Visit to the national postal operator, about the tray pushers in its sorting halls. They run on compressed air, know only two end positions and hit the trays too hard. The operator wants an electric cylinder: a push-pull rod that can be set for position, speed and force. The framework tender covers 800 a year, called off in small lots, and every unit must fit every existing machine.

- **Work:** 250 mm stroke, moving a 30 kg carriage at up to 500 mm/s, with a steady push of 150 N. The carriage runs level on its own guide, so the rod sees no side load. Its joint cannot resist twist: the rod must hold its angle within 1 degree.
- **Position:** repeatable within 0.1 mm, approached from either side.
- **Duty:** four out-and-back strokes a minute, sixteen hours a day. Greasing at most monthly, in place, reached from above and one side.
- **Room:** 60 mm square, and 650 mm from the retracted rod's tip to the last connector, cables aside. At most 4 kg, since one fitter holds it while bolting.
- **Bracket:** a 45 mm hole with a 3 mm chamfer, and four M5 bolts on a 42 mm square that reach 10 mm into the cylinder. The carriage takes an M12 x 1.25 stud.
- **Motor:** their stores hold one 200 V, 100 W servo: 0.32 N m, three times that at peak, 3,000 rpm. It is 48 mm square and 75 mm long with connectors; pilot 30 mm, M4 on a 46 mm circle, shaft 8 by 25 mm.
- **Ends of travel:** a signal at each end for 24 V inputs, on M8 three-pin plugs. A carriage that overruns at full speed must stop without breaking anything.
- **Surroundings:** dry halls, 5 to 40 °C, with paper dust.

We are a turning and milling shop that builds to order. We can take on one new shaping die for this product, and no moulds.

---

## What the carriage asks of the motor

The motor turns at 3,000 rpm, or 50 turns a second, so 500 mm/s needs 10 mm of travel per turn. At an efficiency of 0.85 the thrust is 2π × 0.32 × 0.85 / 0.010 = 171 N steady and 513 N at peak.

With the rod and the turning parts, the 30 kg carriage behaves like about 35 kg. Steady thrust gives 171 / 35 = 4.9 m/s², so full speed comes after 26 mm.

There are two load cases: 513 N either way in service, and a crash into an end stop with ½ × 35 × 0.5² = 4.4 J.

## Fitting it into 60 mm square

| Choice | Taken | Alternative | Why it loses |
|---|---|---|---|
| Motor | In line | Beside the barrel, with a belt | 52 + 48 = 100 mm wide |
| Drive | Ball screw, 10 mm lead | Sliding screw, same lead | At about 0.6 efficiency, 121 N |
| Lead | 10 mm | 5 mm | 250 mm/s |
| Thrust bearing | Pair in its own block | Motor's own bearings | Thrust would pass through a jaw coupling, which cannot pull |
| Body | Extruded profile | Round tube and tie rods | Key ways and switch rails become extra pieces |

From front to rear come a 20 mm cover, a 320 mm barrel, a 22 mm bearing block, a 55 mm coupling housing and the motor. The barrel is the one piece that gets a shaping die. Its section of about 1,040 mm² weighs 0.9 kg in aluminium; in steel it would be 2.6 kg and break the 4 kg limit.

## Screw, nut and hollow rod

The screw is 12 mm across with a core of 9.9 mm. With the rod fully out, the thrust compresses 275 mm of it between nut and bearings, which buckles at π²EI/L² = 13 kN, far above 513 N. Whirling matters more, because 290 mm of screw reach out in front of the nut when the rod is home. A small bearing in an acetal bush supports it inside the rod, with 0.3 mm of play. Even while the tip floats in that play, I estimate the critical speed at about 4,100 rpm, still to be tested.

The rod has to swallow the screw and this bush, so it is cylinder tube with a 22 mm bore and a 30 mm outside. Both ends have M24 x 1.5 threads. At the pilot bore that centres it on the piston 2.5 mm of wall is left, or 213 mm², which sees 2.4 MPa at peak thrust.

The nut sits in an aluminium piston, clamped by a threaded ring. Two acetal wear rings guide the piston in the 40 mm bore.

## Keeping the rod from turning

The nut passes up to 0.96 N m to the rod. Two acetal keys on the piston carry it into broached ways at the top and bottom of the barrel, with about 23 N on each. They are 9.88 mm wide in 10 mm ways. Including 0.05 mm of play in their pockets, the rod can turn 0.17 / 21.5 rad = 0.45 degrees, which costs 0.013 mm of travel. Two more ways at the sides let air pass the piston.

## Bearings and coupling

A matched pair of angular-contact bearings, 8 by 22 by 7 mm each, takes thrust both ways. A retainer clamps the outer rings. A lock nut clamps the inner ones between hardened spacers and closes the ground-in preload. The jaw coupling is rated at 5 N m against 0.96 N m. Both its clamp screws are reached through a window under the housing's lid.

## Stopping an overrun

There are 11 mm between each end of the stroke and its rubber buffer. A magnet on the piston closes a reed switch 1 mm beyond the stroke, which leaves 10 mm. Braking at 513 N takes 4.4 / 513 = 8.6 mm, and 2 ms of delay adds 1 mm. If braking fails, the buffer's 3 free millimetres must take the 4.4 J, at an estimated 4 to 5 kN.

## Fastening to the old bracket

The bracket's bolts and the cover's own screws want the same four corners. Hollow screws solve this: an M5 shank holds the cover to the barrel, and the head is tapped M5 for the bracket's bolt. The same screw holds the bearing block. The counterbores leave only 1 mm of wall to the cover's sides.

## Pieces for 800 a year

| Piece | Material | Process and what it asks |
|---|---|---|
| Barrel | 6063-T6 | Extruded; bore and cover seats machined in line, since the die alone is not true enough |
| Front cover, bearing block, coupling housing | 6061-T6 | Turned from square bar, then drilled or milled; round seats share the axis |
| Lid | 5052-H32 | Laser-cut flat |
| Piston | 6061-T6 | Turned, pockets milled, anodised |
| Rod | C45 | Tube turned true to its bore, ground, hard chromed |
| Rod end | C45 | Turned, four flats milled, nickel plated |
| Body screws | 42CrMo4 | Turned, tapped, socket broached |
| Retainer, lock ring | 11SMnPb30 | Turned and drilled |
| Spacers | 100Cr6 | Turned, hardened, ground; a seal runs on them |
| Keys, wear rings, tip bush | Acetal | Milled or turned, as there are no moulds |
| Buffers | Nitrile rubber | Cut from sheet |

The ball screw, bearings, coupling, lined rod bush, wiper, seals, oilers, breather, magnet and switches are bought.

## Air, dust and leads

At full speed the rod displaces 704 mm² × 500 mm/s = 21 l/min. This passes a sintered breather in the block, while a polyurethane wiper cleans the rod. The switches lie in slots on one side of the barrel. Their cords run rearward in the same slots, through rubber clips, to the M8 plugs. No lead flexes.

## Building and greasing it

1. Build nut, piston, keys, tip bearing, rod and rod end on the screw.
2. Fill the block with its seals, bearings and retainer.
3. Slide the screw unit into the barrel from the rear; fit block, rear spacer and lock nut.
4. Pass the front cover over the rod end, whose collar is slightly smaller than the rod, and screw it down.
5. Add coupling, housing and motor; tighten the hubs through the window; fit lid and switches.

Oilers on top serve the rod and the bearings. The ball nut is greased every 100 km through a port in the barrel's side, with the rod at home.

## Check against the brief

- **Stroke 250 mm:** met; 272 mm of travel between buffers.
- **Set position, speed and force:** left to the servo drive, which isn't in the model; force control is to be tested.
- **30 kg at 500 mm/s:** to be tested. The motor must run at its full rated speed, with no reserve, and the screw's critical speed is only estimated.
- **Steady push 150 N:** to be tested. The 171 N leaves 21 N for wiper, guides, shaft seals and preload drag, which must be added up first.
- **Twist within 1 degree:** met when new, 0.45 degrees at nominal sizes; 1 degree leaves 0.2 mm for tolerances and key wear, whose rate is to be tested.
- **Position within 0.1 mm:** to be tested. Key play takes 0.013 mm; nut and bearings are preloaded. From 5 to 40 °C the barrel outgrows screw and rod by about 0.1 mm at home. The motor's encoder can't see this, so the set positions must be corrected for temperature.
- **Greasing monthly, in place:** met if the suppliers of nut and bearings confirm the 100 km, which 1.9 km a day reaches in 52 days.
- **60 mm square:** met, 52.5 mm over the port's grommet, cables aside.
- **650 mm long:** met, 580 mm over the motor's sockets.
- **4 kg:** estimated at 3.5 kg; to be weighed.
- **Bracket:** to be tested. The bolts find 5.5 mm of thread and the boss's 2 mm root radius clears the chamfer, but boss and hole are both 45 mm, so the boss needs a tolerance that leaves play and must stay free of paint.
- **Stud and motor:** met: M12 x 1.25; pilot 30 mm, M4 on 46 mm, hub for the 8 mm shaft.
- **End signals:** met for voltage and plugs; the magnet's field at the switches is to be tested.
- **Overrun:** not shown. Braking fits by only 0.4 mm, on an assumed delay; if the measured one is longer, so must the barrel be. The buffers are to be tested, with 1.5 J more in case the motor keeps pushing.
- **5 to 40 °C:** to be tested. With the barrel at 65 °C a key grows about 0.04 mm more than its way, out of 0.12 mm of play.
- **Dust:** to be tested. The breather's 90 micron pores let smaller dust through; it needs a finer cup, whose pressure drop must be worked out.
- **800 a year:** one die and no moulds, as asked; machine hours still to be worked out; not costed.

Two more things need care. The lives of screw and bearings must be checked against their suppliers' ratings. The screw also runs back under load without power, so this cylinder must not hold an upright load unless the motor has a brake.

design.py (build123d, millimetres) builds the pieces and their assembly, and ends with product, the parts list, where each made piece names the folder of its shop programs. Its other words: bodies: what moves as one, the first standing still; joins: how the copies of a body hold; joints: a tree, each at 0 in the pose drawn; flexible: thin and springy; stops: copies that meet at the end of a range; couples: gears, screws, belts and cables; cables: drawn only; order: each copy with the way it comes from, and how far; show: about six seconds of the product at work; yearly: how many are made in a year; spec: the ratings, loads, sizes and flows of such a product; drives: what moves each axis; tools: tool points with their payload; unit: two parts of one bought reducer or screw. Part 1 of 2:

FILE: design.py
"""Rod-type electric cylinder, 50 mm class, with an inline servo motor: 250 mm stroke, 12 x 10 ball screw.

Every piece is built along its own z, which points to the motor; y is up, and +x is the far side.
Turned outlines are lists of (diameter, z).
"""
import math

from build123d import *


# ---- Body
SIDE = 52
CORNER_R = 3
AXIS_HEIGHT = SIDE / 2
BOLT_PITCH = 42
COVER_T = 20
BARREL_L = 320
BLOCK_T = 22
HOUSING_L = 55
LEAD_IN = 0.5
EDGE = 0.3
PILOT_PLAY, PRESS = 0.05, 0.02
REAM_STOCK, REAM_ROOM = 0.2, 0.5
MILL_POINT, JIG_POINT = 140, 118  # angles of the drills
SPIGOT_L = 3
SEAT_D, SEAT_L = 41, 3.5  # centres the covers in the barrel
DOWEL_D, DOWEL_L, DOWEL_SUNK = 3, 8, 5  # ISO 2338
DOWEL_AT = (8.5, -22)
DOWEL_SLIP_D, DOWEL_SLIP_L = 3.3, 4.5  # the spigots centre, the dowels only clock
TAP_DRILL = {2.5: 2.05, 3: 2.5, 4: 3.3, 5: 4.2}
CLEARANCE = {2.5: 2.9, 3: 3.4, 4: 4.5, 5: 5.5}

# ---- Barrel
BARREL_SIDE, BARREL_R = 51, 4
BORE = 40  # honed to H7, in line with the seats
WAY_W, WAY_FLOOR = 10, 22.5  # the upper and lower way are broached for the keys, the other two let air pass the piston
DIE_R = 0.4
GUIDE_PLAY = 0.05  # of the wear rings in the bore
WAY_PLAY = 0.12  # of the keys in their ways, with room for the acetal to grow when warm
GREASE_PORT_D, GROMMET_D, GROMMET_LIP_D, GROMMET_T = 8, 11, 9.2, 1  # in the far wall, over the piston's oiler when the rod is at home
SLOT_PITCH, SLOT_MOUTH = 28, 2.5
SLOT_D, SLOT_SINK = 4.2, 2.6  # C-slot for round 4 mm cylinder switches
ENTRY_W, ENTRY_L, ENTRY_DEPTH = 4.5, 30, 5
PORT_TAP_L = 14
SEAT_PROFILE = [(SEAT_D + 2 * EDGE, 0), (SEAT_D, EDGE), (SEAT_D, SEAT_L), (BORE, SEAT_L + 1.5)]

# ---- Hollow body screws: they hold the covers, and take the M5 mounting bolts
BODY_THREAD, BODY_PITCH = 5, 0.8
BODY_BORE_D, BODY_BORE_L = 8, 17.5
BODY_HEAD_D, BODY_HEAD_L, BODY_SHANK_L = 7.5, 16, 14  # the head has as much play in its counterbore as the shank in its hole
BODY_KEY, BODY_KEY_L = 5, 3  # for a 5 mm hexagon key
BODY_TAP_L, BODY_DRILL_L = 10.5, 13
BODY_SCREW_PROFILE = [(BODY_THREAD - 1.2, BODY_HEAD_L + BODY_SHANK_L), (BODY_THREAD, BODY_HEAD_L + BODY_SHANK_L - 0.6),
                      (BODY_THREAD, BODY_HEAD_L), (BODY_HEAD_D, BODY_HEAD_L), (BODY_HEAD_D, EDGE), (BODY_HEAD_D - 2 * EDGE, 0)]

# ---- Front cover
BOSS_D, BOSS_L, BOSS_EDGE_R, BOSS_ROOT_R = 45, 22, 1, 2
LIP_D, LIP_L = 35, 2
WIPER_D, WIPER_L = 38, 5
BUSH_D, BUSH_L = 34, 20  # wrapped bush 30 x 34 x 20 in an H7 seat
ROD_WAY_D = 31
GREASE_W = 5
OILER_D, OILER_L, OILER_BACK = 5, 6, 5.5  # DIN 3410 F ball oiler, set back from the barrel
OIL_WAY_D = 2
BUFFER_D, BUFFER_BORE, BUFFER_T, BUFFER_SUNK = 37, 30.8, 6, 3  # 90 Shore A; takes 30 kg at 500 mm/s within 2.5 of its 3 free mm
WIPER_Z = LIP_L - BOSS_L
BUSH_END = WIPER_Z + WIPER_L + LEAD_IN + BUSH_L
COVER_OILER_Z = COVER_T - OILER_BACK
COVER_BORE = [(LIP_D + 2 * EDGE, -BOSS_L), (LIP_D, EDGE - BOSS_L), (LIP_D, WIPER_Z + WIPER_L), (BUSH_D, WIPER_Z + WIPER_L + 1),
              (BUSH_D, BUSH_END), (ROD_WAY_D, BUSH_END), (ROD_WAY_D, COVER_T + SPIGOT_L)]

# ---- Bearing block
BEARING_BORE, BEARING_D, BEARING_W = 8, 22, 7  # matched 708 pair in an H7 seat; the lock nut closes the offset that is ground into it, which is its preload
SHOULDER_D, SHOULDER_L, LAND_D = 18, 1.5, 16  # the shoulders bear on the outer rings only; the seals stop on the lands
SPACER_D, SPACER_L, SPACER_BORE = 12, 7, 8.03
SEAL_D, SEAL_W = 18, 3  # shaft seals 12 x 18 x 3 on both sides of the pair; the front one lets spent grease out into the barrel
REGISTER_D = 36
BREATHER_D, BREATHER_L, BREATHER_WALL = 12, 6, 1.5  # passes the 21 l/min that the rod displaces at top speed
VENT_D, VENT_CROSS_D, VENT_R, VENT_Z, VENT_DEPTH = 3, 4, 13.6, 8, 12.5
RETAINER_D, RETAINER_T, RETAINER_PCD = 35, 4, 29
RETAINER_LIP = 3  # from its nose to the rear seal
RETAINER_GAP = 0.4  # its nose still clamps a bearing pair that is 0.25 under width
RETAINER_THREAD, RETAINER_SCREW_L, RETAINER_TAP_L, RETAINER_DRILL_L = 3, 10, 7.5, 9.5
TIE_PITCH = (40, 18)  # the housing's four long screws
TIE_THREAD, TIE_L, TIE_TAP_L, TIE_DRILL_L, TIE_BORE_D, TIE_BORE_L = 4, 50, 9, 11.5, 7.5, 12
BLOCK_END = BLOCK_T + SPIGOT_L
RECESS_Z = BUFFER_SUNK - SPIGOT_L
SEAL_END = RECESS_Z + SEAL_W
OIL_WAY_Z = (SEAL_END + SPACER_L) / 2
BEARING_END = SPACER_L + 2 * BEARING_W
RETAINER_NOSE_D, RETAINER_NOSE_L = BEARING_D - 0.1, BLOCK_END + RETAINER_GAP - BEARING_END
RETAINER_L = RETAINER_NOSE_L + RETAINER_T
BLOCK_REAR_BORE = [(BEARING_D + 2 * LEAD_IN, BLOCK_END), (BEARING_D, BLOCK_END - LEAD_IN), (BEARING_D, SPACER_L),
                   (SHOULDER_D, SPACER_L), (SHOULDER_D, SPACER_L - SHOULDER_L), (LAND_D, SPACER_L - SHOULDER_L), (LAND_D, SEAL_END)]
BLOCK_FRONT_BORE = [(BUFFER_D + 2 * EDGE, -SPIGOT_L), (BUFFER_D, EDGE - SPIGOT_L), (BUFFER_D, RECESS_Z), (SEAL_D + 2 * EDGE, RECESS_Z),
                    (SEAL_D, RECESS_Z + 0.8), (SEAL_D, SEAL_END), (LAND_D, SEAL_END)]
RETAINER_PROFILE = [(RETAINER_NOSE_D - 2 * EDGE, 0), (RETAINER_NOSE_D, EDGE), (RETAINER_NOSE_D, RETAINER_NOSE_L), (RETAINER_D, RETAINER_NOSE_L),
                    (RETAINER_D, RETAINER_L - EDGE), (RETAINER_D - 2 * EDGE, RETAINER_L)]
RETAINER_SEAT = [(SEAL_D + 2 * LEAD_IN, RETAINER_L), (SEAL_D, RETAINER_L - 1), (SEAL_D, RETAINER_LIP), (LAND_D, RETAINER_LIP)]
RETAINER_SHOULDER = [(SHOULDER_D, 0), (SHOULDER_D, SHOULDER_L), (LAND_D, SHOULDER_L)]

# ---- Coupling housing and lid
LID_W, LID_L, LID_R, LID_PITCH = 40, 43, 3, 32
LID_T, LID_GAP = 2.5, 0.3
LID_THREAD, LID_SCREW_L, LID_SINK_D, LID_TAP_L, LID_DRILL_L = 2.5, 8, 5.6, 6.5, 8
WINDOW_W, WINDOW_L, WINDOW_R = 24, 36, 5
PILOT_D, PILOT_L, MOTOR_PCD, MOTOR_THREAD = 30, 2.5, 46, 4  # the standard face of 100 W servos: pilot 30 h7, M4 on a 46 circle
REAR_WALL, MOTOR_SCREW_L, MOTOR_TAP_L, MOTOR_DRILL_L = 14, 12, 7.2, 8.5
HOUSING_BORE = [(REGISTER_D + 2 * LEAD_IN, 0), (REGISTER_D, LEAD_IN), (REGISTER_D, HOUSING_L - REAR_WALL), (PILOT_D, HOUSING_L - REAR_WALL),
                (PILOT_D, HOUSING_L - LEAD_IN), (PILOT_D + 2 * LEAD_IN, HOUSING_L)]

# ---- Ball screw and piston
STROKE = 250  # what the barrel has room for
OVERRUN, TRIP = 11, 1  # from each end of the stroke to its buffer, and to where its switch closes; 30 kg stop from 500 mm/s in 9.6, delay included
SCREW_D, LEAD, SCREW_L = 12, 10, 340
TRACK_R, TRACK_PCD = 1.3, 12.5  # for balls of 2.5
NUT_D, NUT_L, KEYWAY_W, KEYWAY_L, KEYWAY_DEPTH = 24, 32, 4, 12, 2
LOCK_NUT_SIDE, LOCK_NUT_L = 14, 6.5
JOURNAL_L, JOURNAL_THREAD_L, STUB_D = BEARING_END + SPACER_L + LOCK_NUT_L, 8, 6
TIP_D, TIP_BEARING_D, TIP_BEARING_W = 8, 16, 5  # sealed 688 on the screw's free end
TIP_L, CLIP_GROOVE_D, CLIP_GROOVE_W, CLIP_T = 7.5, 7.6, 0.9, 0.8  # DIN 471 8 x 0.8
TIP_BUSH_D, TIP_BUSH_L, TIP_BUSH_LIP_D, TIP_BUSH_PLAY = 21.7, 8, 14.8, 0.1  # holds that bearing between two lips, and slides in the rod with room for the run-out of its bore
TIP_BUSH_SPLIT = 3  # lets it spring over the bearing, and the air in the rod pass
PISTON_D, PISTON_WALL, PISTON_WAY_D = 39, 3.5, 14
PISTON_L = BARREL_L - 2 * (BUFFER_T - RECESS_Z) - STROKE - 2 * OVERRUN
PISTON_THREAD, PISTON_PITCH, PISTON_THREAD_L, PISTON_RELIEF_D, PISTON_RELIEF_W = 28, 1, 7.5, 28.4, 2  # for the lock ring
WEAR_D, WEAR_T, WEAR_W, WEAR_SPLIT, WEAR_LAND = BORE - GUIDE_PLAY, 1.5, 3.8, 2, 2
WEAR_GROOVE_D, WEAR_GROOVE_W = WEAR_D - 2 * WEAR_T, 4
WEAR_GROOVES = (WEAR_LAND, PISTON_L - WEAR_LAND - WEAR_GROOVE_W)
MAGNET_D, MAGNET_BORE, MAGNET_W, MAGNET_Z, MAGNET_SPLIT = 38.5, 33, 6, 7.5, 0.5  # about 10 mT at the switches, with the steel nut inside it
KEY_W, KEY_L, KEY_H, KEY_R, KEY_Z, KEY_FLOOR, KEY_PLAY = WAY_W - WAY_PLAY, 13, 5.5, 2.5, 21.5, 16.5, 0.05
KEY_THREAD, KEY_SCREW_L, KEY_BORE_D, KEY_WEB = 2.5, 6, 5.5, 2  # counterbore to DIN 974
KEY_SIDES, GRUB_SIDE, GREASE_SIDE = (90, 270), 180, 0
GRUB_THREAD, GRUB_L = 4, 8  # in the nut's keyway, it keeps the nut's grease hole under the piston's oiler
RING_L, RING_FLANGE_T, RING_BORE, RING_CUP_D, RING_PIN_D, RING_PIN_PCD = 10, 3, 14, 24.2, 3, 19  # a cup over the nut's end
NUT_SEAT_END = PISTON_L - PISTON_THREAD_L - PISTON_RELIEF_W
NUT_MIDDLE = PISTON_WALL + NUT_L / 2
RING_CUP_L = RING_L - RING_FLANGE_T
RING_PROFILE = [(PISTON_THREAD - 1.4, 0), (PISTON_THREAD, 0.7), (PISTON_THREAD, RING_L - 0.7), (PISTON_THREAD - 1.4, RING_L)]
RING_CUP = [(RING_CUP_D + 2 * EDGE, 0), (RING_CUP_D, EDGE), (RING_CUP_D, RING_CUP_L), (RING_BORE, RING_CUP_L)]
TIP_BUSH_GROOVE_W = TIP_BEARING_W + TIP_BUSH_PLAY
TIP_BUSH_BORE = [(TIP_BUSH_LIP_D + 2 * LEAD_IN, 0), (TIP_BUSH_LIP_D, 1), (TIP_BUSH_LIP_D, TIP_BUSH_L - 1), (TIP_BUSH_LIP_D + 2 * LEAD_IN, TIP_BUSH_L)]

# ---- Rod and rod end
ROD_D, ROD_PLAY = 30, 0.07  # f7 once it is chromed
ROD_BORE = 22  # H8, as the cylinder tube is sold
ROD_SHOWN, ROD_OUT = 64, 40  # length before the boss
ROD_PILOT_D, ROD_PILOT_L, ROD_PILOT_PLAY = 25, 3, 0.02  # centres the rod on the piston's nose
END_THREAD, END_PITCH, END_SHANK_L, END_SOCKET_L, END_RELIEF_W = 24, 1.5, 18, 19, 3.15  # the same for rod end and piston
ROD_VENT_D, ROD_VENT_BACK = 2, END_SOCKET_L + END_RELIEF_W / 2  # the air in the rod passes here, not through the nut
END_RELIEF_D, END_SOCKET_RELIEF_D = 21.6, 24.4
COLLAR_D, COLLAR_L = 29.8, 2  # bush and wiper pass over it, so the front cover comes off with the rod end in place
HEAD_D, HEAD_L, HEAD_FLATS, FLATS_TURN = 29, 10, 26, 45
STUD_D, STUD_PITCH, STUD_L, STUD_RELIEF_D, STUD_RELIEF_W = 12, 1.25, 32, 10.2, 2.5  # M12 x 1.25, as ISO 4395
JAM_FLATS, JAM_T, JAM_GAP = 18, 6, 11.5
STUD_TIP = -HEAD_L - STUD_L
END_FRONT = [(STUD_D - 2.4, STUD_TIP), (STUD_D, STUD_TIP + 1.2), (STUD_D, -HEAD_L), (HEAD_D - 1.6, -HEAD_L), (HEAD_D, 0.8 - HEAD_L),
             (HEAD_D, -COLLAR_L), (COLLAR_D, LEAD_IN - COLLAR_L), (COLLAR_D, -EDGE)]
END_REAR = [(END_THREAD - 2, END_SHANK_L), (END_THREAD, END_SHANK_L - 1), (END_THREAD, 0), (COLLAR_D - 2 * EDGE, 0), (COLLAR_D, -EDGE)]
PISTON_OUTLINE = [(END_THREAD - 2, -END_SHANK_L), (END_THREAD, 1 - END_SHANK_L), (END_THREAD, -ROD_PILOT_L),
                  (ROD_PILOT_D - ROD_PILOT_PLAY, LEAD_IN - ROD_PILOT_L), (ROD_PILOT_D - ROD_PILOT_PLAY, 0),
                  (PISTON_D - 2 * EDGE, 0), (PISTON_D, EDGE), (PISTON_D, PISTON_L - EDGE), (PISTON_D - 2 * EDGE, PISTON_L)]

# ---- Coupling and motor
COUPLING_D, HUB_L, JAW_L, JAW_BORE, JAW_GAP, SPIDER_BORE = 20, 7, 10, 11, 1, 7  # compact size 9; both shafts end where the jaws begin
CLAMP_THREAD, CLAMP_L, CLAMP_X, CLAMP_SEAT, CLAMP_SLIT, CLAMP_BORE_D = 2.5, 8, 6.5, 3, 0.8, 4.8
MOTOR_SIDE, MOTOR_FLAT, NOTCH_R, MOTOR_EDGE_R = 48, 30, 4, 1.5
FLANGE_T, FRAME_L, CAP_L = 6, 52, 10
CAP_STEP_AT, CAP_STEP_R = (19, -11), 2  # the cap steps in from the frame at its lower corners
SCREW_WAY_D = 7.5  # grooves for the two motor screws, in the far upper and the near lower notch
RIVET_D, RIVET_AT = 3.5, (-3, 7.5)  # rivet on the near side of the frame
SHAFT_D, SHAFT_L = 8, 25
STATOR_D, STATOR_BORE, STATOR_Z, STATOR_L, STATOR_SLOTS, COIL_HEAD = 35, 19, 13, 25, 12, 4.5
MOTOR_ROOM = (7, 44)
MOTOR_BEARINGS = {"front": (8, 19, 6), "rear": (6, 15, 5)}  # 698 and 696
DISC_D, DISC_Z, BOARD_D, BOARD_Z, BOARD_T, POST_R, CAP_WALL = 26, 52.5, 34, 57, 1.2, 14.5, 1.5
SOCKET_D, SOCKET_OUT, POWER_AT, SIGNAL_AT = 12, 13, (13.5, -5), (-10, -6)  # M12 S and M12 A, IEC 61076-2, with room for both plugs
LEAD_WAY_D, WIRE_D, EARTH_AT, EARTH_THREAD, EARTH_L = 5, 1.2, (14.5, 0.5), 2.5, 5

# ---- Limit switches
SWITCH_D, SWITCH_L, SWITCH_FIN, SWITCH_GRUB, SWITCH_GRUB_L, SWITCH_GRUB_Z = 4, 22, 2.3, 2, 4, 2.5
SWITCH_LIFT = (SLOT_D - SWITCH_D) / 2  # its set screw lifts it against the lips of the slot
SWITCH_SENSE, SWITCH_REACH = 8, 5.5  # its reed lies so far from its tip, and is closed so far each side of the magnet: right up to the buffer
CORD_D, PLUG_D, PLUG_L = 2.8, 10, 32  # the cord is wider than the mouth of its slot
CORD_CLIP_L, CORD_CLIP_BACK, CORD_CLIP_SQUEEZE = 8, 21, 0.5

# ---- Places along the axis, from the mounting face
BARREL_Y = COVER_T
BLOCK_Y = BARREL_Y + BARREL_L
HOUSING_Y = BLOCK_Y + BLOCK_T
MOTOR_Y = HOUSING_Y + HOUSING_L
FRONT_STOP_Y = BARREL_Y - RECESS_Z + BUFFER_T
REAR_STOP_Y = BLOCK_Y + RECESS_Z - BUFFER_T
HOME_Y = REAR_STOP_Y - OVERRUN - PISTON_L
PISTON_Y = HOME_Y - ROD_OUT
GREASE_PORT_Y = HOME_Y + NUT_MIDDLE
ROD_Y = -BOSS_L - ROD_SHOWN
ROD_L = PISTON_Y - ROD_Y
RETAINER_Y = BLOCK_Y + BEARING_END
LOCK_NUT_Y = RETAINER_Y + SPACER_L
COUPLING_Y = MOTOR_Y - SHAFT_L - JAW_L - HUB_L
STUB_L = COUPLING_Y + HUB_L - BLOCK_Y - JOURNAL_L
LID_Y = HOUSING_Y + HOUSING_L / 2
CLIP_Z = -SCREW_L - TIP_BEARING_W
TIP_BEARING_Y = BLOCK_Y + CLIP_Z
SWITCH_X = BARREL_SIDE / 2 - SLOT_SINK
SWITCH_PLACES = [(y + MAGNET_Z + MAGNET_W / 2 - SWITCH_SENSE + way * (TRIP + SWITCH_REACH), -way * SLOT_PITCH / 2)
                 for y, way in ((HOME_Y - STROKE, -1), (HOME_Y, 1))]
CORD_CLIP_Y = BLOCK_Y - CORD_CLIP_BACK
PLUG_Y, PLUG_LANES = HOUSING_Y + 40, (43, 32)
ROD_OUTLINE = [(ROD_D - ROD_PLAY - 2 * EDGE, 0), (ROD_D - ROD_PLAY, 0.8), (ROD_D - ROD_PLAY, ROD_L - EDGE), (ROD_D - ROD_PLAY - 2 * EDGE, ROD_L)]

LOW = (Align.CENTER, Align.CENTER, Align.MIN)


def grid(width, height):
    """The four corners of a centred rectangle."""
    return [(sx * width / 2, sy * height / 2) for sx, sy in ((1, 1), (-1, 1), (-1, -1), (1, -1))]


def ring_of(pcd, count, start=0):
    """Evenly spaced places on a pitch circle."""
    angles = [math.radians(start + 360 * k / count) for k in range(count)]
    return [(pcd / 2 * math.cos(a), pcd / 2 * math.sin(a)) for a in angles]


BOLTS = grid(BOLT_PITCH, BOLT_PITCH)
TIES = grid(*TIE_PITCH)
LID_HOLES = grid(LID_PITCH, LID_PITCH)
RETAINER_HOLES = ring_of(RETAINER_PCD, 4, 45)
MOTOR_HOLES = ring_of(MOTOR_PCD, 4, 45)
MOTOR_SCREWS = MOTOR_HOLES[::2]


def turned(outline, bore=0):
    """Half section between an outline and a plain bore, to revolve about z; with bore None the outline closes on itself."""
    closing = [] if bore is None else [(bore, outline[-1][1]), (bore, outline[0][1])]
    with BuildSketch(Plane.XZ) as section:
        with BuildLine():
            Polyline(*[(d / 2, z) for d, z in [*outline, *closing]], close=True)
        make_face()
    return section.sketch


def band(outer, inner, z, width):
    """Half section of a plain ring or groove."""
    return turned([(outer, z), (outer, z + width)], inner)


def chamfered(d, z0, z1, edge):
    """Outline of a round with both ends chamfered."""
    return [(d - 2 * edge, z0), (d, z0 + edge), (d, z1 - edge), (d - 2 * edge, z1)]


def spigot(d, root, way):
    """Outline of a centring spigot, from its tip to its root."""
    tip = root + way * SPIGOT_L
    return [(d - PILOT_PLAY - 2 * LEAD_IN, tip), (d - PILOT_PLAY, tip - way * LEAD_IN), (d - PILOT_PLAY, root)]


def buffer_recess(tip, way):
    """Outline of the buffer's recess in a spigot that points that way."""
    return [(BUFFER_D + 2 * EDGE, tip), (BUFFER_D, tip - way * EDGE), (BUFFER_D, tip - way * BUFFER_SUNK), (ROD_WAY_D, tip - way * BUFFER_SUNK)]


def drilled(d, depth, thread=0, thread_depth=0, angle=MILL_POINT):
    """A drilled hole with its point, going down from z = 0, and its thread at the major diameter."""
    mouth = [(thread, 0), (thread, -thread_depth), (d, -thread_depth)] if thread else [(d, 0)]
    with BuildPart() as hole:
        revolve(turned([(0, 0), *mouth, (d, -depth), (0, -depth - d / 2 / math.tan(math.radians(angle / 2)))], None), Axis.Z)
    return hole.part


def tapped(thread, thread_depth, depth):
    return drilled(TAP_DRILL[thread], depth, thread, thread_depth)


def reamed(d, depth):
    """A blind hole that grips a pin or plug of that diameter."""
    return drilled(d - REAM_STOCK, depth + REAM_ROOM, d - PRESS, depth, JIG_POINT)


def rear(z, places):
    """Places on a face that looks to the motor."""
    return [Location((x, y, z)) for x, y in places]


def front(z, places):
    """Places on a face that looks to the rod."""
    return [Location((x, y, z), (180, 0, 0)) for x, y in places]


def radial(angle, r, z, across=0):
    """A place on a face that looks outward: angle 90 is the top, 0 the far side."""
    return Rot(0, 0, angle - 90) * Location((across, r, z), (-90, 0, 0))


# ================================================================ Made pieces
def barrel_section(stock=0):
    """With that stock a side in the bore and the key ways."""
    with BuildSketch() as section:
        RectangleRounded(BARREL_SIDE, BARREL_SIDE, BARREL_R)
        Circle(BORE / 2 - stock, mode=Mode.SUBTRACT)
        Rectangle(2 * WAY_FLOOR, WAY_W, mode=Mode.SUBTRACT)
        Rectangle(WAY_W - 2 * stock, 2 * (WAY_FLOOR - stock), mode=Mode.SUBTRACT)
        with PolarLocations(SWITCH_X, 4):
            with GridLocations(0, SLOT_PITCH, 1, 2):
                Circle(SLOT_D / 2, mode=Mode.SUBTRACT)
                Rectangle(2 * SLOT_SINK, SLOT_MOUTH, align=(Align.MIN, Align.CENTER), mode=Mode.SUBTRACT)
        fillet(section.vertices().filter_by(lambda v: min(abs(v.X), abs(v.Y)) < BARREL_SIDE / 2 - BARREL_R - 1), DIE_R)
        with Locations(*BOLTS):
            Circle(TAP_DRILL[BODY_THREAD] / 2, mode=Mode.SUBTRACT)
    return section.sketch


def make_barrel():
    with BuildPart() as barrel:
        extrude(barrel_section(), BARREL_L)
        revolve(turned(SEAT_PROFILE), Axis.Z, mode=Mode.SUBTRACT)
        revolve(turned([(d, BARREL_L - z) for d, z in SEAT_PROFILE]), Axis.Z, mode=Mode.SUBTRACT)
        for side in range(0, 360, 90):  # entries, through which the switches drop into their slots
            with BuildSketch(radial(side, BARREL_SIDE / 2, BARREL_L)):
                with GridLocations(SLOT_PITCH, 0, 2, 1):
                    SlotOverall(2 * ENTRY_L, ENTRY_W, rotation=90)
            extrude(amount=-ENTRY_DEPTH, mode=Mode.SUBTRACT)
        with Locations(*front(0, BOLTS), *rear(BARREL_L, BOLTS)):
            Hole(BODY_THREAD / 2, PORT_TAP_L)
        with Locations(*front(0, [DOWEL_AT]), *rear(BARREL_L, [DOWEL_AT])):
            add(drilled(DOWEL_SLIP_D, DOWEL_SLIP_L, angle=JIG_POINT), mode=Mode.SUBTRACT)
        with Locations(radial(GREASE_SIDE, BARREL_SIDE / 2, GREASE_PORT_Y - BARREL_Y)):
            Hole(GREASE_PORT_D / 2, BARREL_SIDE / 2)
    return barrel.part


def make_front_cover():
    with BuildPart() as cover:
        with BuildSketch():
            RectangleRounded(SIDE, SIDE, CORNER_R)
        extrude(amount=COVER_T)
        with BuildSketch():
            Circle(BOSS_D / 2)
        extrude(amount=-BOSS_L)
        fillet(cover.edges().filter_by(GeomType.CIRCLE).group_by(SortBy.RADIUS)[-1].sort_by(Axis.Z)[-1], BOSS_ROOT_R)
        fillet(cover.edges().sort_by(Axis.Z)[0], BOSS_EDGE_R)
        revolve(turned(spigot(SEAT_D, COVER_T, 1)), Axis.Z)
        revolve(turned(COVER_BORE), Axis.Z, mode=Mode.SUBTRACT)
        revolve(turned(buffer_recess(COVER_T + SPIGOT_L, 1)), Axis.Z, mode=Mode.SUBTRACT)
        revolve(band(WIPER_D, 0, WIPER_Z, WIPER_L), Axis.Z, mode=Mode.SUBTRACT)
        revolve(band(BUSH_D, 0, COVER_OILER_Z - GREASE_W / 2, GREASE_W), Axis.Z, mode=Mode.SUBTRACT)
        with Locations(*front(0, BOLTS)):
            CounterBoreHole(CLEARANCE[BODY_THREAD] / 2, BODY_BORE_D / 2, BODY_BORE_L)
        with Locations(radial(90, SIDE / 2, COVER_OILER_Z)):
            add(reamed(OILER_D, OILER_L), mode=Mode.SUBTRACT)
            Hole(OIL_WAY_D / 2, SIDE / 2)
        with Locations(*rear(COVER_T, [DOWEL_AT])):
            add(reamed(DOWEL_D, DOWEL_SUNK), mode=Mode.SUBTRACT)
    return cover.part


def make_bearing_block():
    with BuildPart() as block:
        with BuildSketch():
            RectangleRounded(SIDE, SIDE, CORNER_R)
        extrude(amount=BLOCK_T)
        revolve(turned(spigot(SEAT_D, 0, -1)), Axis.Z)
        revolve(turned(spigot(REGISTER_D, BLOCK_T, 1)), Axis.Z)
        revolve(turned(BLOCK_FRONT_BORE), Axis.Z, mode=Mode.SUBTRACT)
        revolve(turned(BLOCK_REAR_BORE), Axis.Z, mode=Mode.SUBTRACT)
        with Locations(*rear(BLOCK_T, BOLTS)):
            CounterBoreHole(CLEARANCE[BODY_THREAD] / 2, BODY_BORE_D / 2, BODY_BORE_L)
        with Locations(*rear(BLOCK_T, TIES)):
            add(tapped(TIE_THREAD, TIE_TAP_L, TIE_DRILL_L), mode=Mode.SUBTRACT)
        with Locations(*rear(BLOCK_END, RETAINER_HOLES)):
            add(tapped(RETAINER_THREAD, RETAINER_TAP_L, RETAINER_DRILL_L), mode=Mode.SUBTRACT)
        with Locations(*front(0, [DOWEL_AT]), *rear(BLOCK_T, [DOWEL_AT])):
            add(reamed(DOWEL_D, DOWEL_SUNK), mode=Mode.SUBTRACT)
        with Locations(radial(90, SIDE / 2, OILER_BACK)):
            add(reamed(OILER_D, OILER_L), mode=Mode.SUBTRACT)
        with Locations(radial(90, SIDE / 2, OIL_WAY_Z)):
            Hole(OIL_WAY_D / 2, SIDE / 2)
        with Locations(radial(0, SIDE / 2, VENT_Z)):  # breather and its passage into the barrel
            add(reamed(BREATHER_D, BREATHER_L), mode=Mode.SUBTRACT)
            add(drilled(VENT_CROSS_D, VENT_DEPTH, angle=JIG_POINT), mode=Mode.SUBTRACT)
        with Locations(*front(RECESS_Z, [(VENT_R, 0)])):
            add(drilled(VENT_D, VENT_Z - RECESS_Z, angle=JIG_POINT), mode=Mode.SUBTRACT)
    return block.part


def make_coupling_housing():
    top = radial(90, SIDE / 2, HOUSING_L / 2)
    with BuildPart() as housing:
        with BuildSketch():
            RectangleRounded(SIDE, SIDE, CORNER_R)
        extrude(amount=HOUSING_L)
        revolve(turned(HOUSING_BORE), Axis.Z, mode=Mode.SUBTRACT)
        with BuildSketch(top):
            RectangleRounded(LID_W + 2 * LID_GAP, LID_L + 2 * LID_GAP, LID_R + LID_GAP)
        extrude(amount=-LID_T, mode=Mode.SUBTRACT)
        with BuildSketch(top):
            RectangleRounded(WINDOW_W, WINDOW_L, WINDOW_R)
        extrude(amount=-SIDE / 2, mode=Mode.SUBTRACT)
        with Locations(*[top * place for place in rear(-LID_T, LID_HOLES)]):
            add(tapped(LID_THREAD, LID_TAP_L, LID_DRILL_L), mode=Mode.SUBTRACT)
        with Locations(*rear(HOUSING_L, TIES)):
            CounterBoreHole(CLEARANCE[TIE_THREAD] / 2, TIE_BORE_D / 2, TIE_BORE_L)
        with Locations(*rear(HOUSING_L, MOTOR_HOLES)):
            add(tapped(MOTOR_THREAD, MOTOR_TAP_L, MOTOR_DRILL_L), mode=Mode.SUBTRACT)
        with Locations(*front(0, [DOWEL_AT])):
            add(drilled(DOWEL_SLIP_D, DOWEL_SLIP_L), mode=Mode.SUBTRACT)
    return housing.part


def make_lid():
    with BuildPart() as lid:
        with BuildSketch():
            RectangleRounded(LID_W, LID_L, LID_R)
        extrude(amount=LID_T)
        with Locations(*rear(LID_T, LID_HOLES)):
            CounterSinkHole(CLEARANCE[LID_THREAD] / 2, LID_SINK_D / 2, counter_sink_angle=90)
    return lid.part


def make_body_screw():
    with BuildPart() as screw:
        revolve(turned(BODY_SCREW_PROFILE), Axis.Z)
        with Locations(*front(0, [(0, 0)])):
            add(tapped(BODY_THREAD, BODY_TAP_L, BODY_DRILL_L), mode=Mode.SUBTRACT)
        with BuildSketch():
            RegularPolygon(BODY_KEY / 2 + 0.02, 6, major_radius=False)
        extrude(amount=BODY_KEY_L, mode=Mode.SUBTRACT)
    return screw.part


def make_retainer():
    with BuildPart() as retainer:
        revolve(turned(RETAINER_PROFILE, LAND_D), Axis.Z)
        revolve(turned(RETAINER_SHOULDER), Axis.Z, mode=Mode.SUBTRACT)
        revolve(turned(RETAINER_SEAT), Axis.Z, mode=Mode.SUBTRACT)
        with Locations(*RETAINER_HOLES):
            Hole(CLEARANCE[RETAINER_THREAD] / 2)
    return retainer.part


def make_spacer():
    with BuildPart() as spacer:
        revolve(turned(chamfered(SPACER_D, 0, SPACER_L, LEAD_IN), SPACER_BORE), Axis.Z)
    return spacer.part


def make_buffer():
    with BuildPart() as buffer:
        with BuildSketch():
            Circle(BUFFER_D / 2 - PILOT_PLAY)
            Circle(BUFFER_BORE / 2, mode=Mode.SUBTRACT)
        extrude(amount=BUFFER_T)
    return buffer.part


def nut_seat(thread_d):
    """The piston's bore from its mouth inward, with the thread at that diameter."""
    mouth = PISTON_THREAD + 2 * EDGE
    return [(mouth, PISTON_L), (thread_d, PISTON_L - (mouth - thread_d) / 2), (thread_d, NUT_SEAT_END), (NUT_D + 2 * LEAD_IN, NUT_SEAT_END),
            (NUT_D, NUT_SEAT_END - LEAD_IN), (NUT_D, PISTON_WALL), (PISTON_WAY_D, PISTON_WALL)]


def make_piston():
    """Its threaded nose lies inside the rod, before z = 0, and passes into the front cover with it."""
    with BuildPart() as piston:
        revolve(turned(PISTON_OUTLINE, PISTON_WAY_D), Axis.Z)
        revolve(band(ROD_D, END_RELIEF_D, -ROD_PILOT_L - END_RELIEF_W, END_RELIEF_W), Axis.Z, mode=Mode.SUBTRACT)
        revolve(turned(nut_seat(PISTON_THREAD)), Axis.Z, mode=Mode.SUBTRACT)
        revolve(band(PISTON_RELIEF_D, 0, NUT_SEAT_END, PISTON_RELIEF_W), Axis.Z, mode=Mode.SUBTRACT)
        for z in WEAR_GROOVES:
            revolve(band(BORE, WEAR_GROOVE_D, z, WEAR_GROOVE_W), Axis.Z, mode=Mode.SUBTRACT)
        revolve(band(BORE, MAGNET_BORE, MAGNET_Z, MAGNET_W), Axis.Z, mode=Mode.SUBTRACT)
        for side in KEY_SIDES:
            with BuildSketch(radial(side, KEY_FLOOR, KEY_Z)):
                RectangleRounded(KEY_W + KEY_PLAY, KEY_L + KEY_PLAY, KEY_R)
            extrude(amount=KEY_H, mode=Mode.SUBTRACT)
            with Locations(radial(side, KEY_FLOOR, KEY_Z)):
                Hole(KEY_THREAD / 2, KEY_FLOOR)
        with Locations(radial(GRUB_SIDE, PISTON_D / 2, NUT_MIDDLE)):
            Hole(GRUB_THREAD / 2, PISTON_D / 2)
        with Locations(radial(GREASE_SIDE, PISTON_D / 2, NUT_MIDDLE)):  # oiler and its way to the ball nut
            add(reamed(OILER_D, OILER_L), mode=Mode.SUBTRACT)
            Hole(OIL_WAY_D / 2, PISTON_D / 2)
    return piston.part


def make_lock_ring():
    with BuildPart() as ring:
        revolve(turned(RING_PROFILE, RING_BORE), Axis.Z)
        revolve(turned(RING_CUP), Axis.Z, mode=Mode.SUBTRACT)
        with Locations(*ring_of(RING_PIN_PCD, 2)):  # for a tubular pin key, which passes over the screw
            Hole(RING_PIN_D / 2)
    return ring.part


def make_guide_key():
    with BuildPart() as key:
        with BuildSketch():
            RectangleRounded(KEY_W, KEY_L, KEY_R)
        extrude(amount=KEY_H)
        chamfer(key.edges().group_by(Axis.Z)[-1], LEAD_IN)
        with Locations((0, 0, KEY_H)):
            CounterBoreHole(CLEARANCE[KEY_THREAD] / 2, KEY_BORE_D / 2, KEY_H - KEY_WEB)
    return key.part


def make_wear_ring():
    with BuildPart() as ring:
        revolve(turned(chamfered(WEAR_D, 0, WEAR_W, EDGE), WEAR_GROOVE_D), Axis.Z)
        with BuildSketch():
            Rectangle(WEAR_SPLIT, WEAR_D, align=(Align.CENTER, Align.MIN))
        extrude(amount=WEAR_W, mode=Mode.SUBTRACT)
    return ring.part


def make_tip_bush():
    with BuildPart() as bush:
        revolve(turned(chamfered(TIP_BUSH_D, 0, TIP_BUSH_L, LEAD_IN)), Axis.Z)
        revolve(turned(TIP_BUSH_BORE), Axis.Z, mode=Mode.SUBTRACT)
        revolve(band(TIP_BEARING_D, 0, (TIP_BUSH_L - TIP_BUSH_GROOVE_W) / 2, TIP_BUSH_GROOVE_W), Axis.Z, mode=Mode.SUBTRACT)
        with BuildSketch():
            Rectangle(TIP_BUSH_SPLIT, TIP_BUSH_D, align=(Align.CENTER, Align.MIN))
        extrude(amount=TIP_BUSH_L, mode=Mode.SUBTRACT)
    return bush.part


def rod_sockets(thread_d):
    """The rod's front and rear bores, each from its mouth inward, with the threads at that diameter; the rear one ends in a lead-in for the tip bush."""
    mouth, step, end = END_THREAD + 2 * EDGE, ROD_PILOT_L + LEAD_IN, END_SOCKET_L + END_RELIEF_W
    return ([(mouth, 0), (thread_d, (mouth - thread_d) / 2), (thread_d, end)],
            [(d, ROD_L - z) for d, z in ((ROD_PILOT_D + 2 * LEAD_IN, 0), (ROD_PILOT_D, LEAD_IN), (ROD_PILOT_D, step),
                                         (thread_d, step + (ROD_PILOT_D - thread_d) / 2), (thread_d, end), (END_THREAD - END_PITCH, end), (ROD_BORE, end + 1))])


ROD_RELIEFS = (END_SOCKET_L, ROD_L - END_SOCKET_L - END_RELIEF_W)


def make_rod():
    with BuildPart() as rod:
        revolve(turned(ROD_OUTLINE, ROD_BORE), Axis.Z)
        for socket, z in zip(rod_sockets(END_THREAD), ROD_RELIEFS):
            revolve(turned(socket), Axis.Z, mode=Mode.SUBTRACT)
            revolve(band(END_SOCKET_RELIEF_D, 0, z, END_RELIEF_W), Axis.Z, mode=Mode.SUBTRACT)
        with Locations(radial(90, ROD_D / 2, ROD_L - ROD_VENT_BACK)):
            Hole(ROD_VENT_D / 2, ROD_D / 2)
    return rod.part


def make_rod_end():
    with BuildPart() as end:
        revolve(turned(END_FRONT + END_REAR[-2::-1]), Axis.Z)
        revolve(band(ROD_D, END_RELIEF_D, 0, END_RELIEF_W), Axis.Z, mode=Mode.SUBTRACT)
        revolve(band(ROD_D, STUD_RELIEF_D, -HEAD_L - STUD_RELIEF_W, STUD_RELIEF_W), Axis.Z, mode=Mode.SUBTRACT)
        with BuildSketch(Plane.XY.offset(-HEAD_L)):  # four spanner flats
            Circle(ROD_D)
            Rectangle(HEAD_FLATS, HEAD_FLATS, mode=Mode.SUBTRACT)
        extrude(amount=HEAD_L - COLLAR_L, mode=Mode.SUBTRACT)
    return end.part


# ================================================================ Bought pieces
def track_turn():
    """One turn of the right-hand ball track."""
    with BuildPart() as turn:
        with BuildLine() as path:
            Helix(LEAD, LEAD, TRACK_PCD / 2)
        with BuildSketch(Plane.XZ):
            with Locations((TRACK_PCD / 2, 0)):
                Circle(TRACK_R)
        sweep(path=path.line, is_frenet=True)
    return turn.part


def make_ball_screw():
    with BuildPart() as screw:
        revolve(turned(chamfered(SCREW_D, -SCREW_L, 0, EDGE)), Axis.Z)
        with Locations(*[(0, 0, -LEAD / 2 - LEAD * turn) for turn in range(1, SCREW_L // LEAD)]):
            add(track_turn(), mode=Mode.SUBTRACT)
        revolve(turned([(BEARING_BORE, 0), *chamfered(BEARING_BORE, 0, JOURNAL_L, LEAD_IN)[2:]]), Axis.Z)
        revolve(turned([(STUB_D, JOURNAL_L), *chamfered(STUB_D, 0, JOURNAL_L + STUB_L, LEAD_IN)[2:]]), Axis.Z)
        revolve(turned([*chamfered(TIP_D, -SCREW_L - TIP_L, 0, LEAD_IN)[:2], (TIP_D, -SCREW_L)]), Axis.Z)
        revolve(band(SCREW_D, CLIP_GROOVE_D, CLIP_Z - CLIP_GROOVE_W, CLIP_GROOVE_W), Axis.Z, mode=Mode.SUBTRACT)
    return screw.part


def make_ball_nut():
    """Its grease hole lies opposite its keyway; balls, returns and wipers are left out"""
    with BuildPart() as nut:
        revolve(turned(chamfered(NUT_D - 0.02, 0, NUT_L, LEAD_IN), SCREW_D), Axis.Z)
        with BuildSketch(radial(GRUB_SIDE, NUT_D / 2, NUT_L / 2)):
            SlotOverall(KEYWAY_L, KEYWAY_W, rotation=90)
        extrude(amount=-KEYWAY_DEPTH, mode=Mode.SUBTRACT)
        with Locations(radial(GREASE_SIDE, NUT_D / 2, NUT_L / 2)):
            Hole(OIL_WAY_D / 2, NUT_D / 2)
    return nut.part


def make_inner_ring(bore, outside, width):
    wall = (outside - bore) / 2
    with BuildPart() as ring:
        revolve(band(bore + 0.64 * wall, bore, 0, width), Axis.Z)
        chamfer(ring.edges().filter_by(GeomType.CIRCLE).group_by(SortBy.RADIUS)[0], EDGE)
        with Locations((0, 0, width / 2)):
            Torus((bore + outside) / 4, 0.27 * wall + 0.02, mode=Mode.SUBTRACT)
    return ring.part


def make_outer_ring(bore, outside, width, sealed=False):
    """With its balls, and its cage or its two seals."""
    wall, pitch = (outside - bore) / 2, (bore + outside) / 2
    with BuildPart() as ring:
        revolve(turned(chamfered(outside, 0, width, EDGE), outside - 0.64 * wall), Axis.Z)
        for z in (0, width - 0.7) if sealed else ():  # recesses for the seals
            revolve(band(outside - 0.4 * wall, 0, z, 0.7), Axis.Z, mode=Mode.SUBTRACT)
        for z in (0.2, width - 0.7) if sealed else (0.2,):
            revolve(band(outside - 0.3 * wall, bore + 0.64 * wall + 0.1, z, 0.5), Axis.Z)
        with Locations((0, 0, width / 2)):
            with PolarLocations(pitch / 2, 8):
                Sphere(0.27 * wall)
    return ring.part


def make_lock_nut():
    with BuildPart() as nut:
        revolve(turned(chamfered(LOCK_NUT_SIDE + 3, 0, LOCK_NUT_L, 1), BEARING_BORE), Axis.Z)
        Box(LOCK_NUT_SIDE, LOCK_NUT_SIDE, LOCK_NUT_L, align=LOW, mode=Mode.INTERSECT)
        with Locations(radial(90, LOCK_NUT_SIDE / 2, LOCK_NUT_L / 2)):
            Hole(RETAINER_THREAD / 2, LOCK_NUT_SIDE / 2)
    return nut.part


def make_circlip():
    inner, lug, back, gap, wide = CLIP_GROOVE_D / 2, 3.2, 1.5, 1.8, 2.4
    across = (gap + wide) / 2
    with BuildPart() as clip:
        with BuildSketch():
            with Locations((0, 0.2 * back)):
                Circle(inner + 0.8 * back)
            with GridLocations(2 * across, 0, 2, 1):
                Rectangle(wide, inner + lug, align=(Align.CENTER, Align.MAX))
            Circle(inner + lug, mode=Mode.INTERSECT)
            Circle(inner, mode=Mode.SUBTRACT)
            Rectangle(gap, inner + 2 * lug, align=(Align.CENTER, Align.MAX), mode=Mode.SUBTRACT)
            with Locations((-across, -inner - lug / 2), (across, -inner - lug / 2)):
                Circle(0.6, mode=Mode.SUBTRACT)
        extrude(amount=CLIP_T)
    return clip.part


def make_rod_bush():
    with BuildPart() as bush:
        revolve(turned([(BUSH_D - 0.7, 0), (BUSH_D, 1), (BUSH_D, BUSH_L - 1), (BUSH_D - 0.7, BUSH_L)], ROD_D), Axis.Z)
        chamfer(bush.edges().filter_by(GeomType.CIRCLE).group_by(SortBy.RADIUS)[0], 0.4)
        Box(0.4, BUSH_D, 3 * BUSH_L, align=(Align.CENTER, Align.MIN, Align.CENTER), mode=Mode.SUBTRACT)  # the joint
    return bush.part


def make_wiper():
    """With its lip as it sits on the rod."""
    lip = ROD_D - ROD_PLAY
    with BuildPart() as wiper:
        revolve(turned([(WIPER_D, 0), (WIPER_D, WIPER_L), (ROD_WAY_D + 1, WIPER_L), (ROD_WAY_D + 1, 1), (lip, -1), (lip, -1.6),
                        (ROD_WAY_D + 1, -1.6), (LIP_D - 0.2, -0.8), (LIP_D - 0.2, 0)], None), Axis.Z)
    return wiper.part


def make_shaft_seal():
    """With its lip, toward +z, as it sits on the spacer."""
    with BuildPart() as seal:
        revolve(turned([(SEAL_D - 0.6, 0), (SEAL_D, 0.4), (SEAL_D, SEAL_W - 0.4), (SEAL_D - 0.6, SEAL_W), (SEAL_D - 2.2, SEAL_W), (SEAL_D - 2.2, 1),
                        (SPACER_D + 2.4, 1), (SPACER_D + 2.4, SEAL_W - 0.2), (SPACER_D + 1.2, SEAL_W - 0.2), (SPACER_D, SEAL_W - 1),
                        (SPACER_D + 1.2, 1), (SPACER_D + 1.2, 0)], None), Axis.Z)
    return seal.part


def make_grommet():
    """Shuts the grease port; its head lies on z = 0."""
    wall = BARREL_SIDE / 2 - WAY_FLOOR
    with BuildPart() as grommet:
        revolve(turned([(GROMMET_D - 1, GROMMET_T), (GROMMET_D, GROMMET_T / 2), (GROMMET_D, 0), (GREASE_PORT_D, 0), (GREASE_PORT_D, -wall),
                        (GROMMET_LIP_D, -wall), (GREASE_PORT_D - 0.5, -wall - GROMMET_T)]), Axis.Z)
        revolve(band(GREASE_PORT_D - 3, 0, -wall - GROMMET_T, wall + GROMMET_T / 2), Axis.Z, mode=Mode.SUBTRACT)
    return grommet.part


def make_magnet_ring():
    with BuildPart() as magnet:
        revolve(band(MAGNET_D, MAGNET_BORE, 0, MAGNET_W), Axis.Z)
        Box(MAGNET_SPLIT, MAGNET_D, MAGNET_W, align=(Align.CENTER, Align.MIN, Align.MIN), mode=Mode.SUBTRACT)
    return magnet.part


def make_oiler():
    with BuildPart() as oiler:
        revolve(turned(chamfered(OILER_D, -OILER_L, 0, 0.2)), Axis.Z)
        Hole(1.1, 0.8)
        with Locations((0, 0, -1.4)):
            Sphere(1.3)  # the sprung ball that shuts it
    return oiler.part


def make_breather():
    """A porous cup, its floor flush with the outside."""
    with BuildPart() as breather:
        revolve(turned(chamfered(BREATHER_D, -BREATHER_L, 0, EDGE)), Axis.Z)
        revolve(band(BREATHER_D - 2 * BREATHER_WALL, 0, -BREATHER_L, BREATHER_L - BREATHER_WALL), Axis.Z, mode=Mode.SUBTRACT)
    return breather.part


def make_hub(bore, jaws_at):
    """Clamp hub of the jaw coupling, with its two jaws toward +z."""
    with BuildPart() as hub:
        revolve(turned([*chamfered(COUPLING_D, 0, HUB_L, LEAD_IN)[:2], (COUPLING_D, HUB_L)], bore), Axis.Z)
        chamfer(hub.edges().filter_by(GeomType.CIRCLE).group_by(SortBy.RADIUS)[0], EDGE)
        for angle in (jaws_at, jaws_at + 180):
            revolve(Rot(0, 0, angle - 22.5) * band(COUPLING_D, JAW_BORE, HUB_L, JAW_L - JAW_GAP), Axis.Z, 45)
        Box(COUPLING_D, CLAMP_SLIT, HUB_L, align=(Align.MIN, Align.CENTER, Align.MIN), mode=Mode.SUBTRACT)
        with Locations(radial(90, COUPLING_D / 2, HUB_L / 2, CLAMP_X)):
            CounterBoreHole(CLEARANCE[CLAMP_THREAD] / 2, CLAMP_BORE_D / 2, COUPLING_D / 2 - CLAMP_SEAT, COUPLING_D / 2)
            Hole(CLAMP_THREAD / 2, COUPLING_D)
    return hub.part


def make_spider():
    with BuildPart() as spider:
        revolve(band(JAW_BORE, SPIDER_BORE, JAW_GAP, JAW_L - 2 * JAW_GAP), Axis.Z)
        for angle in range(0, 360, 90):
            revolve(Rot(0, 0, angle) * band(COUPLING_D - 0.4, JAW_BORE - 1, JAW_GAP, JAW_L - 2 * JAW_GAP), Axis.Z, 45)
    return spider.part


def motor_section():
    with BuildSketch() as section:
        Rectangle(MOTOR_SIDE, MOTOR_FLAT)
        Rectangle(MOTOR_FLAT, MOTOR_SIDE)
        fillet(section.vertices().filter_by(lambda v: max(abs(v.X), abs(v.Y)) < MOTOR_FLAT / 2 + 0.1), NOTCH_R)
        fillet(section.vertices().filter_by(lambda v: max(abs(v.X), abs(v.Y)) > MOTOR_SIDE / 2 - 0.1), MOTOR_EDGE_R)
        with Locations(*MOTOR_SCREWS):
            Circle(SCREW_WAY_D / 2, mode=Mode.SUBTRACT)
    return section.sketch


FRONT_BEARING_Z = MOTOR_ROOM[0] - MOTOR_BEARINGS["front"][2]
POSTS = ring_of(2 * POST_R, 3, 60)


def make_motor_frame():
    with BuildPart() as frame:
        extrude(motor_section(), FRAME_L)
        with BuildSketch():
            RectangleRounded(MOTOR_SIDE, MOTOR_SIDE, CORNER_R)
        extrude(amount=FLANGE_T)
        revolve(turned([*chamfered(PILOT_D - 0.02, -PILOT_L, 0, LEAD_IN)[:2], (PILOT_D - 0.02, 0)]), Axis.Z)
        with Locations(*rear(FRAME_L, POSTS)):
            Cylinder(2, BOARD_Z - FRAME_L, align=LOW)
        revolve(band(STATOR_D, 0, MOTOR_ROOM[0], MOTOR_ROOM[1] - MOTOR_ROOM[0]), Axis.Z, mode=Mode.SUBTRACT)
        for (_, outside, width), z in zip(MOTOR_BEARINGS.values(), (FRONT_BEARING_Z, MOTOR_ROOM[1])):
            revolve(band(outside, 0, z, width), Axis.Z, mode=Mode.SUBTRACT)
        revolve(band(SHAFT_D + 4.5, 0, -PILOT_L, FRAME_L + PILOT_L), Axis.Z, mode=Mode.SUBTRACT)
        with Locations(*MOTOR_SCREWS):
            Hole(CLEARANCE[MOTOR_THREAD] / 2)
        with Locations(*rear(FRAME_L, [POWER_AT])):
            Hole(LEAD_WAY_D / 2, FRAME_L - MOTOR_ROOM[1])
        with Locations(*rear(FRAME_L, [EARTH_AT])):
            Hole(EARTH_THREAD / 2, FRAME_L - MOTOR_ROOM[1])
    return frame.part


def make_frame_rivet():
    with BuildPart() as rivet:
        revolve(turned([(RIVET_D, 0), (RIVET_D - 0.6, 0.4), (RIVET_D - 2, 0.7)]), Axis.Z)
    return rivet.part


def stator_slots():
    with BuildSketch() as slots:
        with PolarLocations(0, STATOR_SLOTS):
            Polygon((STATOR_BORE / 2 + 1, -1.4), (STATOR_D / 2 - 2.5, -2.6), (STATOR_D / 2 - 2.5, 2.6), (STATOR_BORE / 2 + 1, 1.4), align=None)
    return slots.sketch

def make_stator():
    with BuildPart() as stator:
        revolve(band(STATOR_D, STATOR_BORE, 0, STATOR_L), Axis.Z)
        extrude(stator_slots(), STATOR_L, mode=Mode.SUBTRACT)
    return stator.part


def make_winding():
    with BuildPart() as winding:
        for z in (-COIL_HEAD, STATOR_L):
            revolve(turned(chamfered(STATOR_D - 3, z, z + COIL_HEAD, 0.6), STATOR_BORE + 1.5), Axis.Z)
        extrude(stator_slots(), STATOR_L)
    return winding.part


def make_rotor():
    tail = MOTOR_BEARINGS["rear"][0]
    with BuildPart() as rotor:
        revolve(turned([*chamfered(SHAFT_D, -SHAFT_L, 0, LEAD_IN)[:2], (SHAFT_D, MOTOR_ROOM[0]), (SHAFT_D + 2, MOTOR_ROOM[0]), (SHAFT_D + 2, STATOR_Z),
                        (STATOR_BORE - 1, STATOR_Z), (STATOR_BORE - 1, STATOR_Z + STATOR_L), (SHAFT_D, STATOR_Z + STATOR_L),
                        (SHAFT_D, MOTOR_ROOM[1]), (tail, MOTOR_ROOM[1]), (tail, DISC_Z + 3)]), Axis.Z)
    return rotor.part


def make_encoder_disc():
    with BuildPart() as disc:
        revolve(turned([(10, 0), (10, 2.2), (DISC_D - 4, 2.2), (DISC_D - 4, 3)], MOTOR_BEARINGS["rear"][0]), Axis.Z)
    return disc.part


def make_encoder_board():
    with BuildPart() as board:
        Cylinder(BOARD_D / 2, BOARD_T, align=LOW)
        with Locations(POWER_AT, EARTH_AT):  # notch for the power leads and the earth screw
            Box(0.4 * BOARD_D, LEAD_WAY_D + 2, 3 * BOARD_T, mode=Mode.SUBTRACT)
        with Locations((0, 9, -1)):  # reading head
            Box(6, 4, 1, align=LOW)
        with Locations((0, 2, BOARD_T), (-11, 4, BOARD_T)):  # counter and line driver
            Box(7, 7, 1, align=LOW)
    return board.part


def make_encoder_cap():
    with BuildPart() as cap:
        extrude(motor_section(), CAP_L)
        chamfer(cap.edges().group_by(Axis.Z)[-1], LEAD_IN)
        with BuildSketch():
            with Locations(CAP_STEP_AT):
                RectangleRounded(MOTOR_FLAT, MOTOR_FLAT, CAP_STEP_R, align=(Align.MIN, Align.MAX))
            mirror(about=Plane.YZ)
        extrude(amount=CAP_L, mode=Mode.SUBTRACT)
        Cylinder(STATOR_D / 2, CAP_L - CAP_WALL, align=LOW, mode=Mode.SUBTRACT)
        with Locations(*rear(CAP_L, [POWER_AT, SIGNAL_AT])):
            Hole(LEAD_WAY_D / 2, CAP_WALL)
    return cap.part


def make_socket(pins):
    with BuildPart() as socket:
        with BuildSketch():
            RegularPolygon(SOCKET_D / 2 + 1, 6, major_radius=False)
        extrude(amount=3)
        revolve(turned(chamfered(SOCKET_D, 0, SOCKET_OUT, LEAD_IN)), Axis.Z)
        with BuildSketch(Plane.XY.offset(SOCKET_OUT)):
            Circle(4.2)
            with Locations((0, 4.2)):  # the key
                Circle(0.7, mode=Mode.SUBTRACT)
        extrude(amount=-8, mode=Mode.SUBTRACT)
        with Locations(*rear(SOCKET_OUT - 8, ring_of(5.2, pins, 180 / pins))):
            Cylinder(0.45, 6, align=LOW)
    return socket.part


def make_switch():
    with BuildPart() as switch:
        with BuildSketch():
            Circle(SWITCH_D / 2)
            Rectangle(SWITCH_FIN, SLOT_SINK - 0.2, align=(Align.CENTER, Align.MIN))
        extrude(amount=SWITCH_L)
        with Locations(radial(90, SLOT_SINK, SWITCH_GRUB_Z)):
            Hole(SWITCH_GRUB / 2)
    return switch.part


def make_cord_clip():
    """Squeezed into the slot's entry, it takes the pull on the cord and shuts the switch in."""
    with BuildPart() as clip:
        with BuildSketch():
            with Locations((0, SLOT_SINK - ENTRY_DEPTH / 2)):
                RectangleRounded(ENTRY_W + CORD_CLIP_SQUEEZE, ENTRY_DEPTH, LEAD_IN)
            Circle(CORD_D / 2, mode=Mode.SUBTRACT)
            Rectangle(EDGE, ENTRY_DEPTH, align=(Align.CENTER, Align.MAX), mode=Mode.SUBTRACT)
        extrude(amount=CORD_CLIP_L)
    return clip.part


def make_plug():
    with BuildPart() as plug:
        revolve(turned([(4.5, 0), (6, 7), (PLUG_D - 1, 9), (PLUG_D - 1, PLUG_L - 12), (PLUG_D, PLUG_L - 12), (PLUG_D, PLUG_L - 6.5),
                        *chamfered(8, PLUG_L - 7, PLUG_L, LEAD_IN)[1:]]), Axis.Z)
        with BuildSketch(Plane.XY.offset(PLUG_L)):
            Circle(2.8)
            with Locations((0, 2.8)):  # the key
                Circle(0.4, mode=Mode.SUBTRACT)
        extrude(amount=-7, mode=Mode.SUBTRACT)
        with Locations(*rear(PLUG_L - 7, ring_of(3.4, 3, 30))):
            Cylinder(0.5, 5.5, align=LOW)
    return plug.part


def hexagon_socket(key):
    with BuildSketch() as socket:
        RegularPolygon(key / 2, 6, major_radius=False)
    return socket.sketch


KEYS = {2.5: 2, 3: 2.5, 4: 3}
CAP_HEADS = {2.5: 4.5, 3: 5.5, 4: 7}


def make_cap_screw(d, length):
    """ISO 4762"""
    head = CAP_HEADS[d]
    with BuildPart() as screw:
        revolve(turned([*chamfered(d, -length, 0, 0.12 * d)[:2], (d, 0), (head, 0), *chamfered(head, 0, d, 0.09 * d)[2:]]), Axis.Z)
        extrude(Pos(0, 0, d) * hexagon_socket(KEYS[d]), -0.55 * d, mode=Mode.SUBTRACT)
    return screw.part


def make_lid_screw():
    """ISO 10642"""
    with BuildPart() as screw:
        revolve(turned([*chamfered(LID_THREAD, -LID_SCREW_L, 0, 0.25)[:2], (LID_THREAD, (LID_THREAD - LID_SINK_D) / 2), (LID_SINK_D, 0)]), Axis.Z)
        extrude(hexagon_socket(1.5), -1.1, mode=Mode.SUBTRACT)
    return screw.part


def make_set_screw(d, length):
    """ISO 4026"""
    with BuildPart() as screw:
        revolve(turned([*chamfered(d, -length, 0, 0.12 * d)[:2], (d, 0)]), Axis.Z)
        extrude(hexagon_socket(d / 2), -0.39 * length, mode=Mode.SUBTRACT)
    return screw.part


def make_dowel():
    """ISO 2338"""
    with BuildPart() as dowel:
        revolve(turned(chamfered(DOWEL_D, 0, DOWEL_L, EDGE)), Axis.Z)
    return dowel.part


def make_jam_nut():
    """ISO 4035"""
    corners = JAM_FLATS / math.cos(math.radians(30))
    with BuildPart() as nut:
        extrude(hexagon_socket(JAM_FLATS), JAM_T)
        revolve(turned([(JAM_FLATS - 0.4, 0), (corners + 0.1, 1.2), (corners + 0.1, JAM_T - 1.2), (JAM_FLATS - 0.4, JAM_T)], STUD_D), Axis.Z, mode=Mode.INTERSECT)
    return nut.part


def at(y):
    """A piece's place on the cylinder's axis, y behind the mounting face."""
    return Location(Plane((0, y, AXIS_HEIGHT), x_dir=(-1, 0, 0), z_dir=(0, 1, 0)))


def point(x, y, z):
    """A point of the product: x to the far side, y above the axis, z behind the mounting face."""
    return [-x, z, AXIS_HEIGHT + y]


if __name__ == "__main__":
    body_screw, spacer, buffer, dowel, oiler = make_body_screw(), make_spacer(), make_buffer(), make_dowel(), make_oiler()
    guide_key, wear_ring, switch, cord_clip, plug = make_guide_key(), make_wear_ring(), make_switch(), make_cord_clip(), make_plug()
    inner_ring, outer_ring = (make(BEARING_BORE, BEARING_D, BEARING_W) for make in (make_inner_ring, make_outer_ring))
    retainer_screw, tie_screw = make_cap_screw(RETAINER_THREAD, RETAINER_SCREW_L), make_cap_screw(TIE_THREAD, TIE_L)
    motor_screw, key_screw = make_cap_screw(MOTOR_THREAD, MOTOR_SCREW_L), make_cap_screw(KEY_THREAD, KEY_SCREW_L)
    clamp_screw, lid_screw = make_cap_screw(CLAMP_THREAD, CLAMP_L), make_lid_screw()
    switch_screw, shaft_seal = make_set_screw(SWITCH_GRUB, SWITCH_GRUB_L), make_shaft_seal()
    lid_top = at(LID_Y) * radial(90, SIDE / 2, 0)
    key_seats = [at(PISTON_Y) * radial(side, KEY_FLOOR, KEY_Z) for side in KEY_SIDES]
    screw_hub, motor_hub = at(COUPLING_Y), at(COUPLING_Y + 2 * HUB_L + JAW_L) * Rot(0, 180, 0)
    switch_seats = [at(y) * Pos(SWITCH_X + SWITCH_LIFT, height) * Rot(0, 0, -90) for y, height in SWITCH_PLACES]
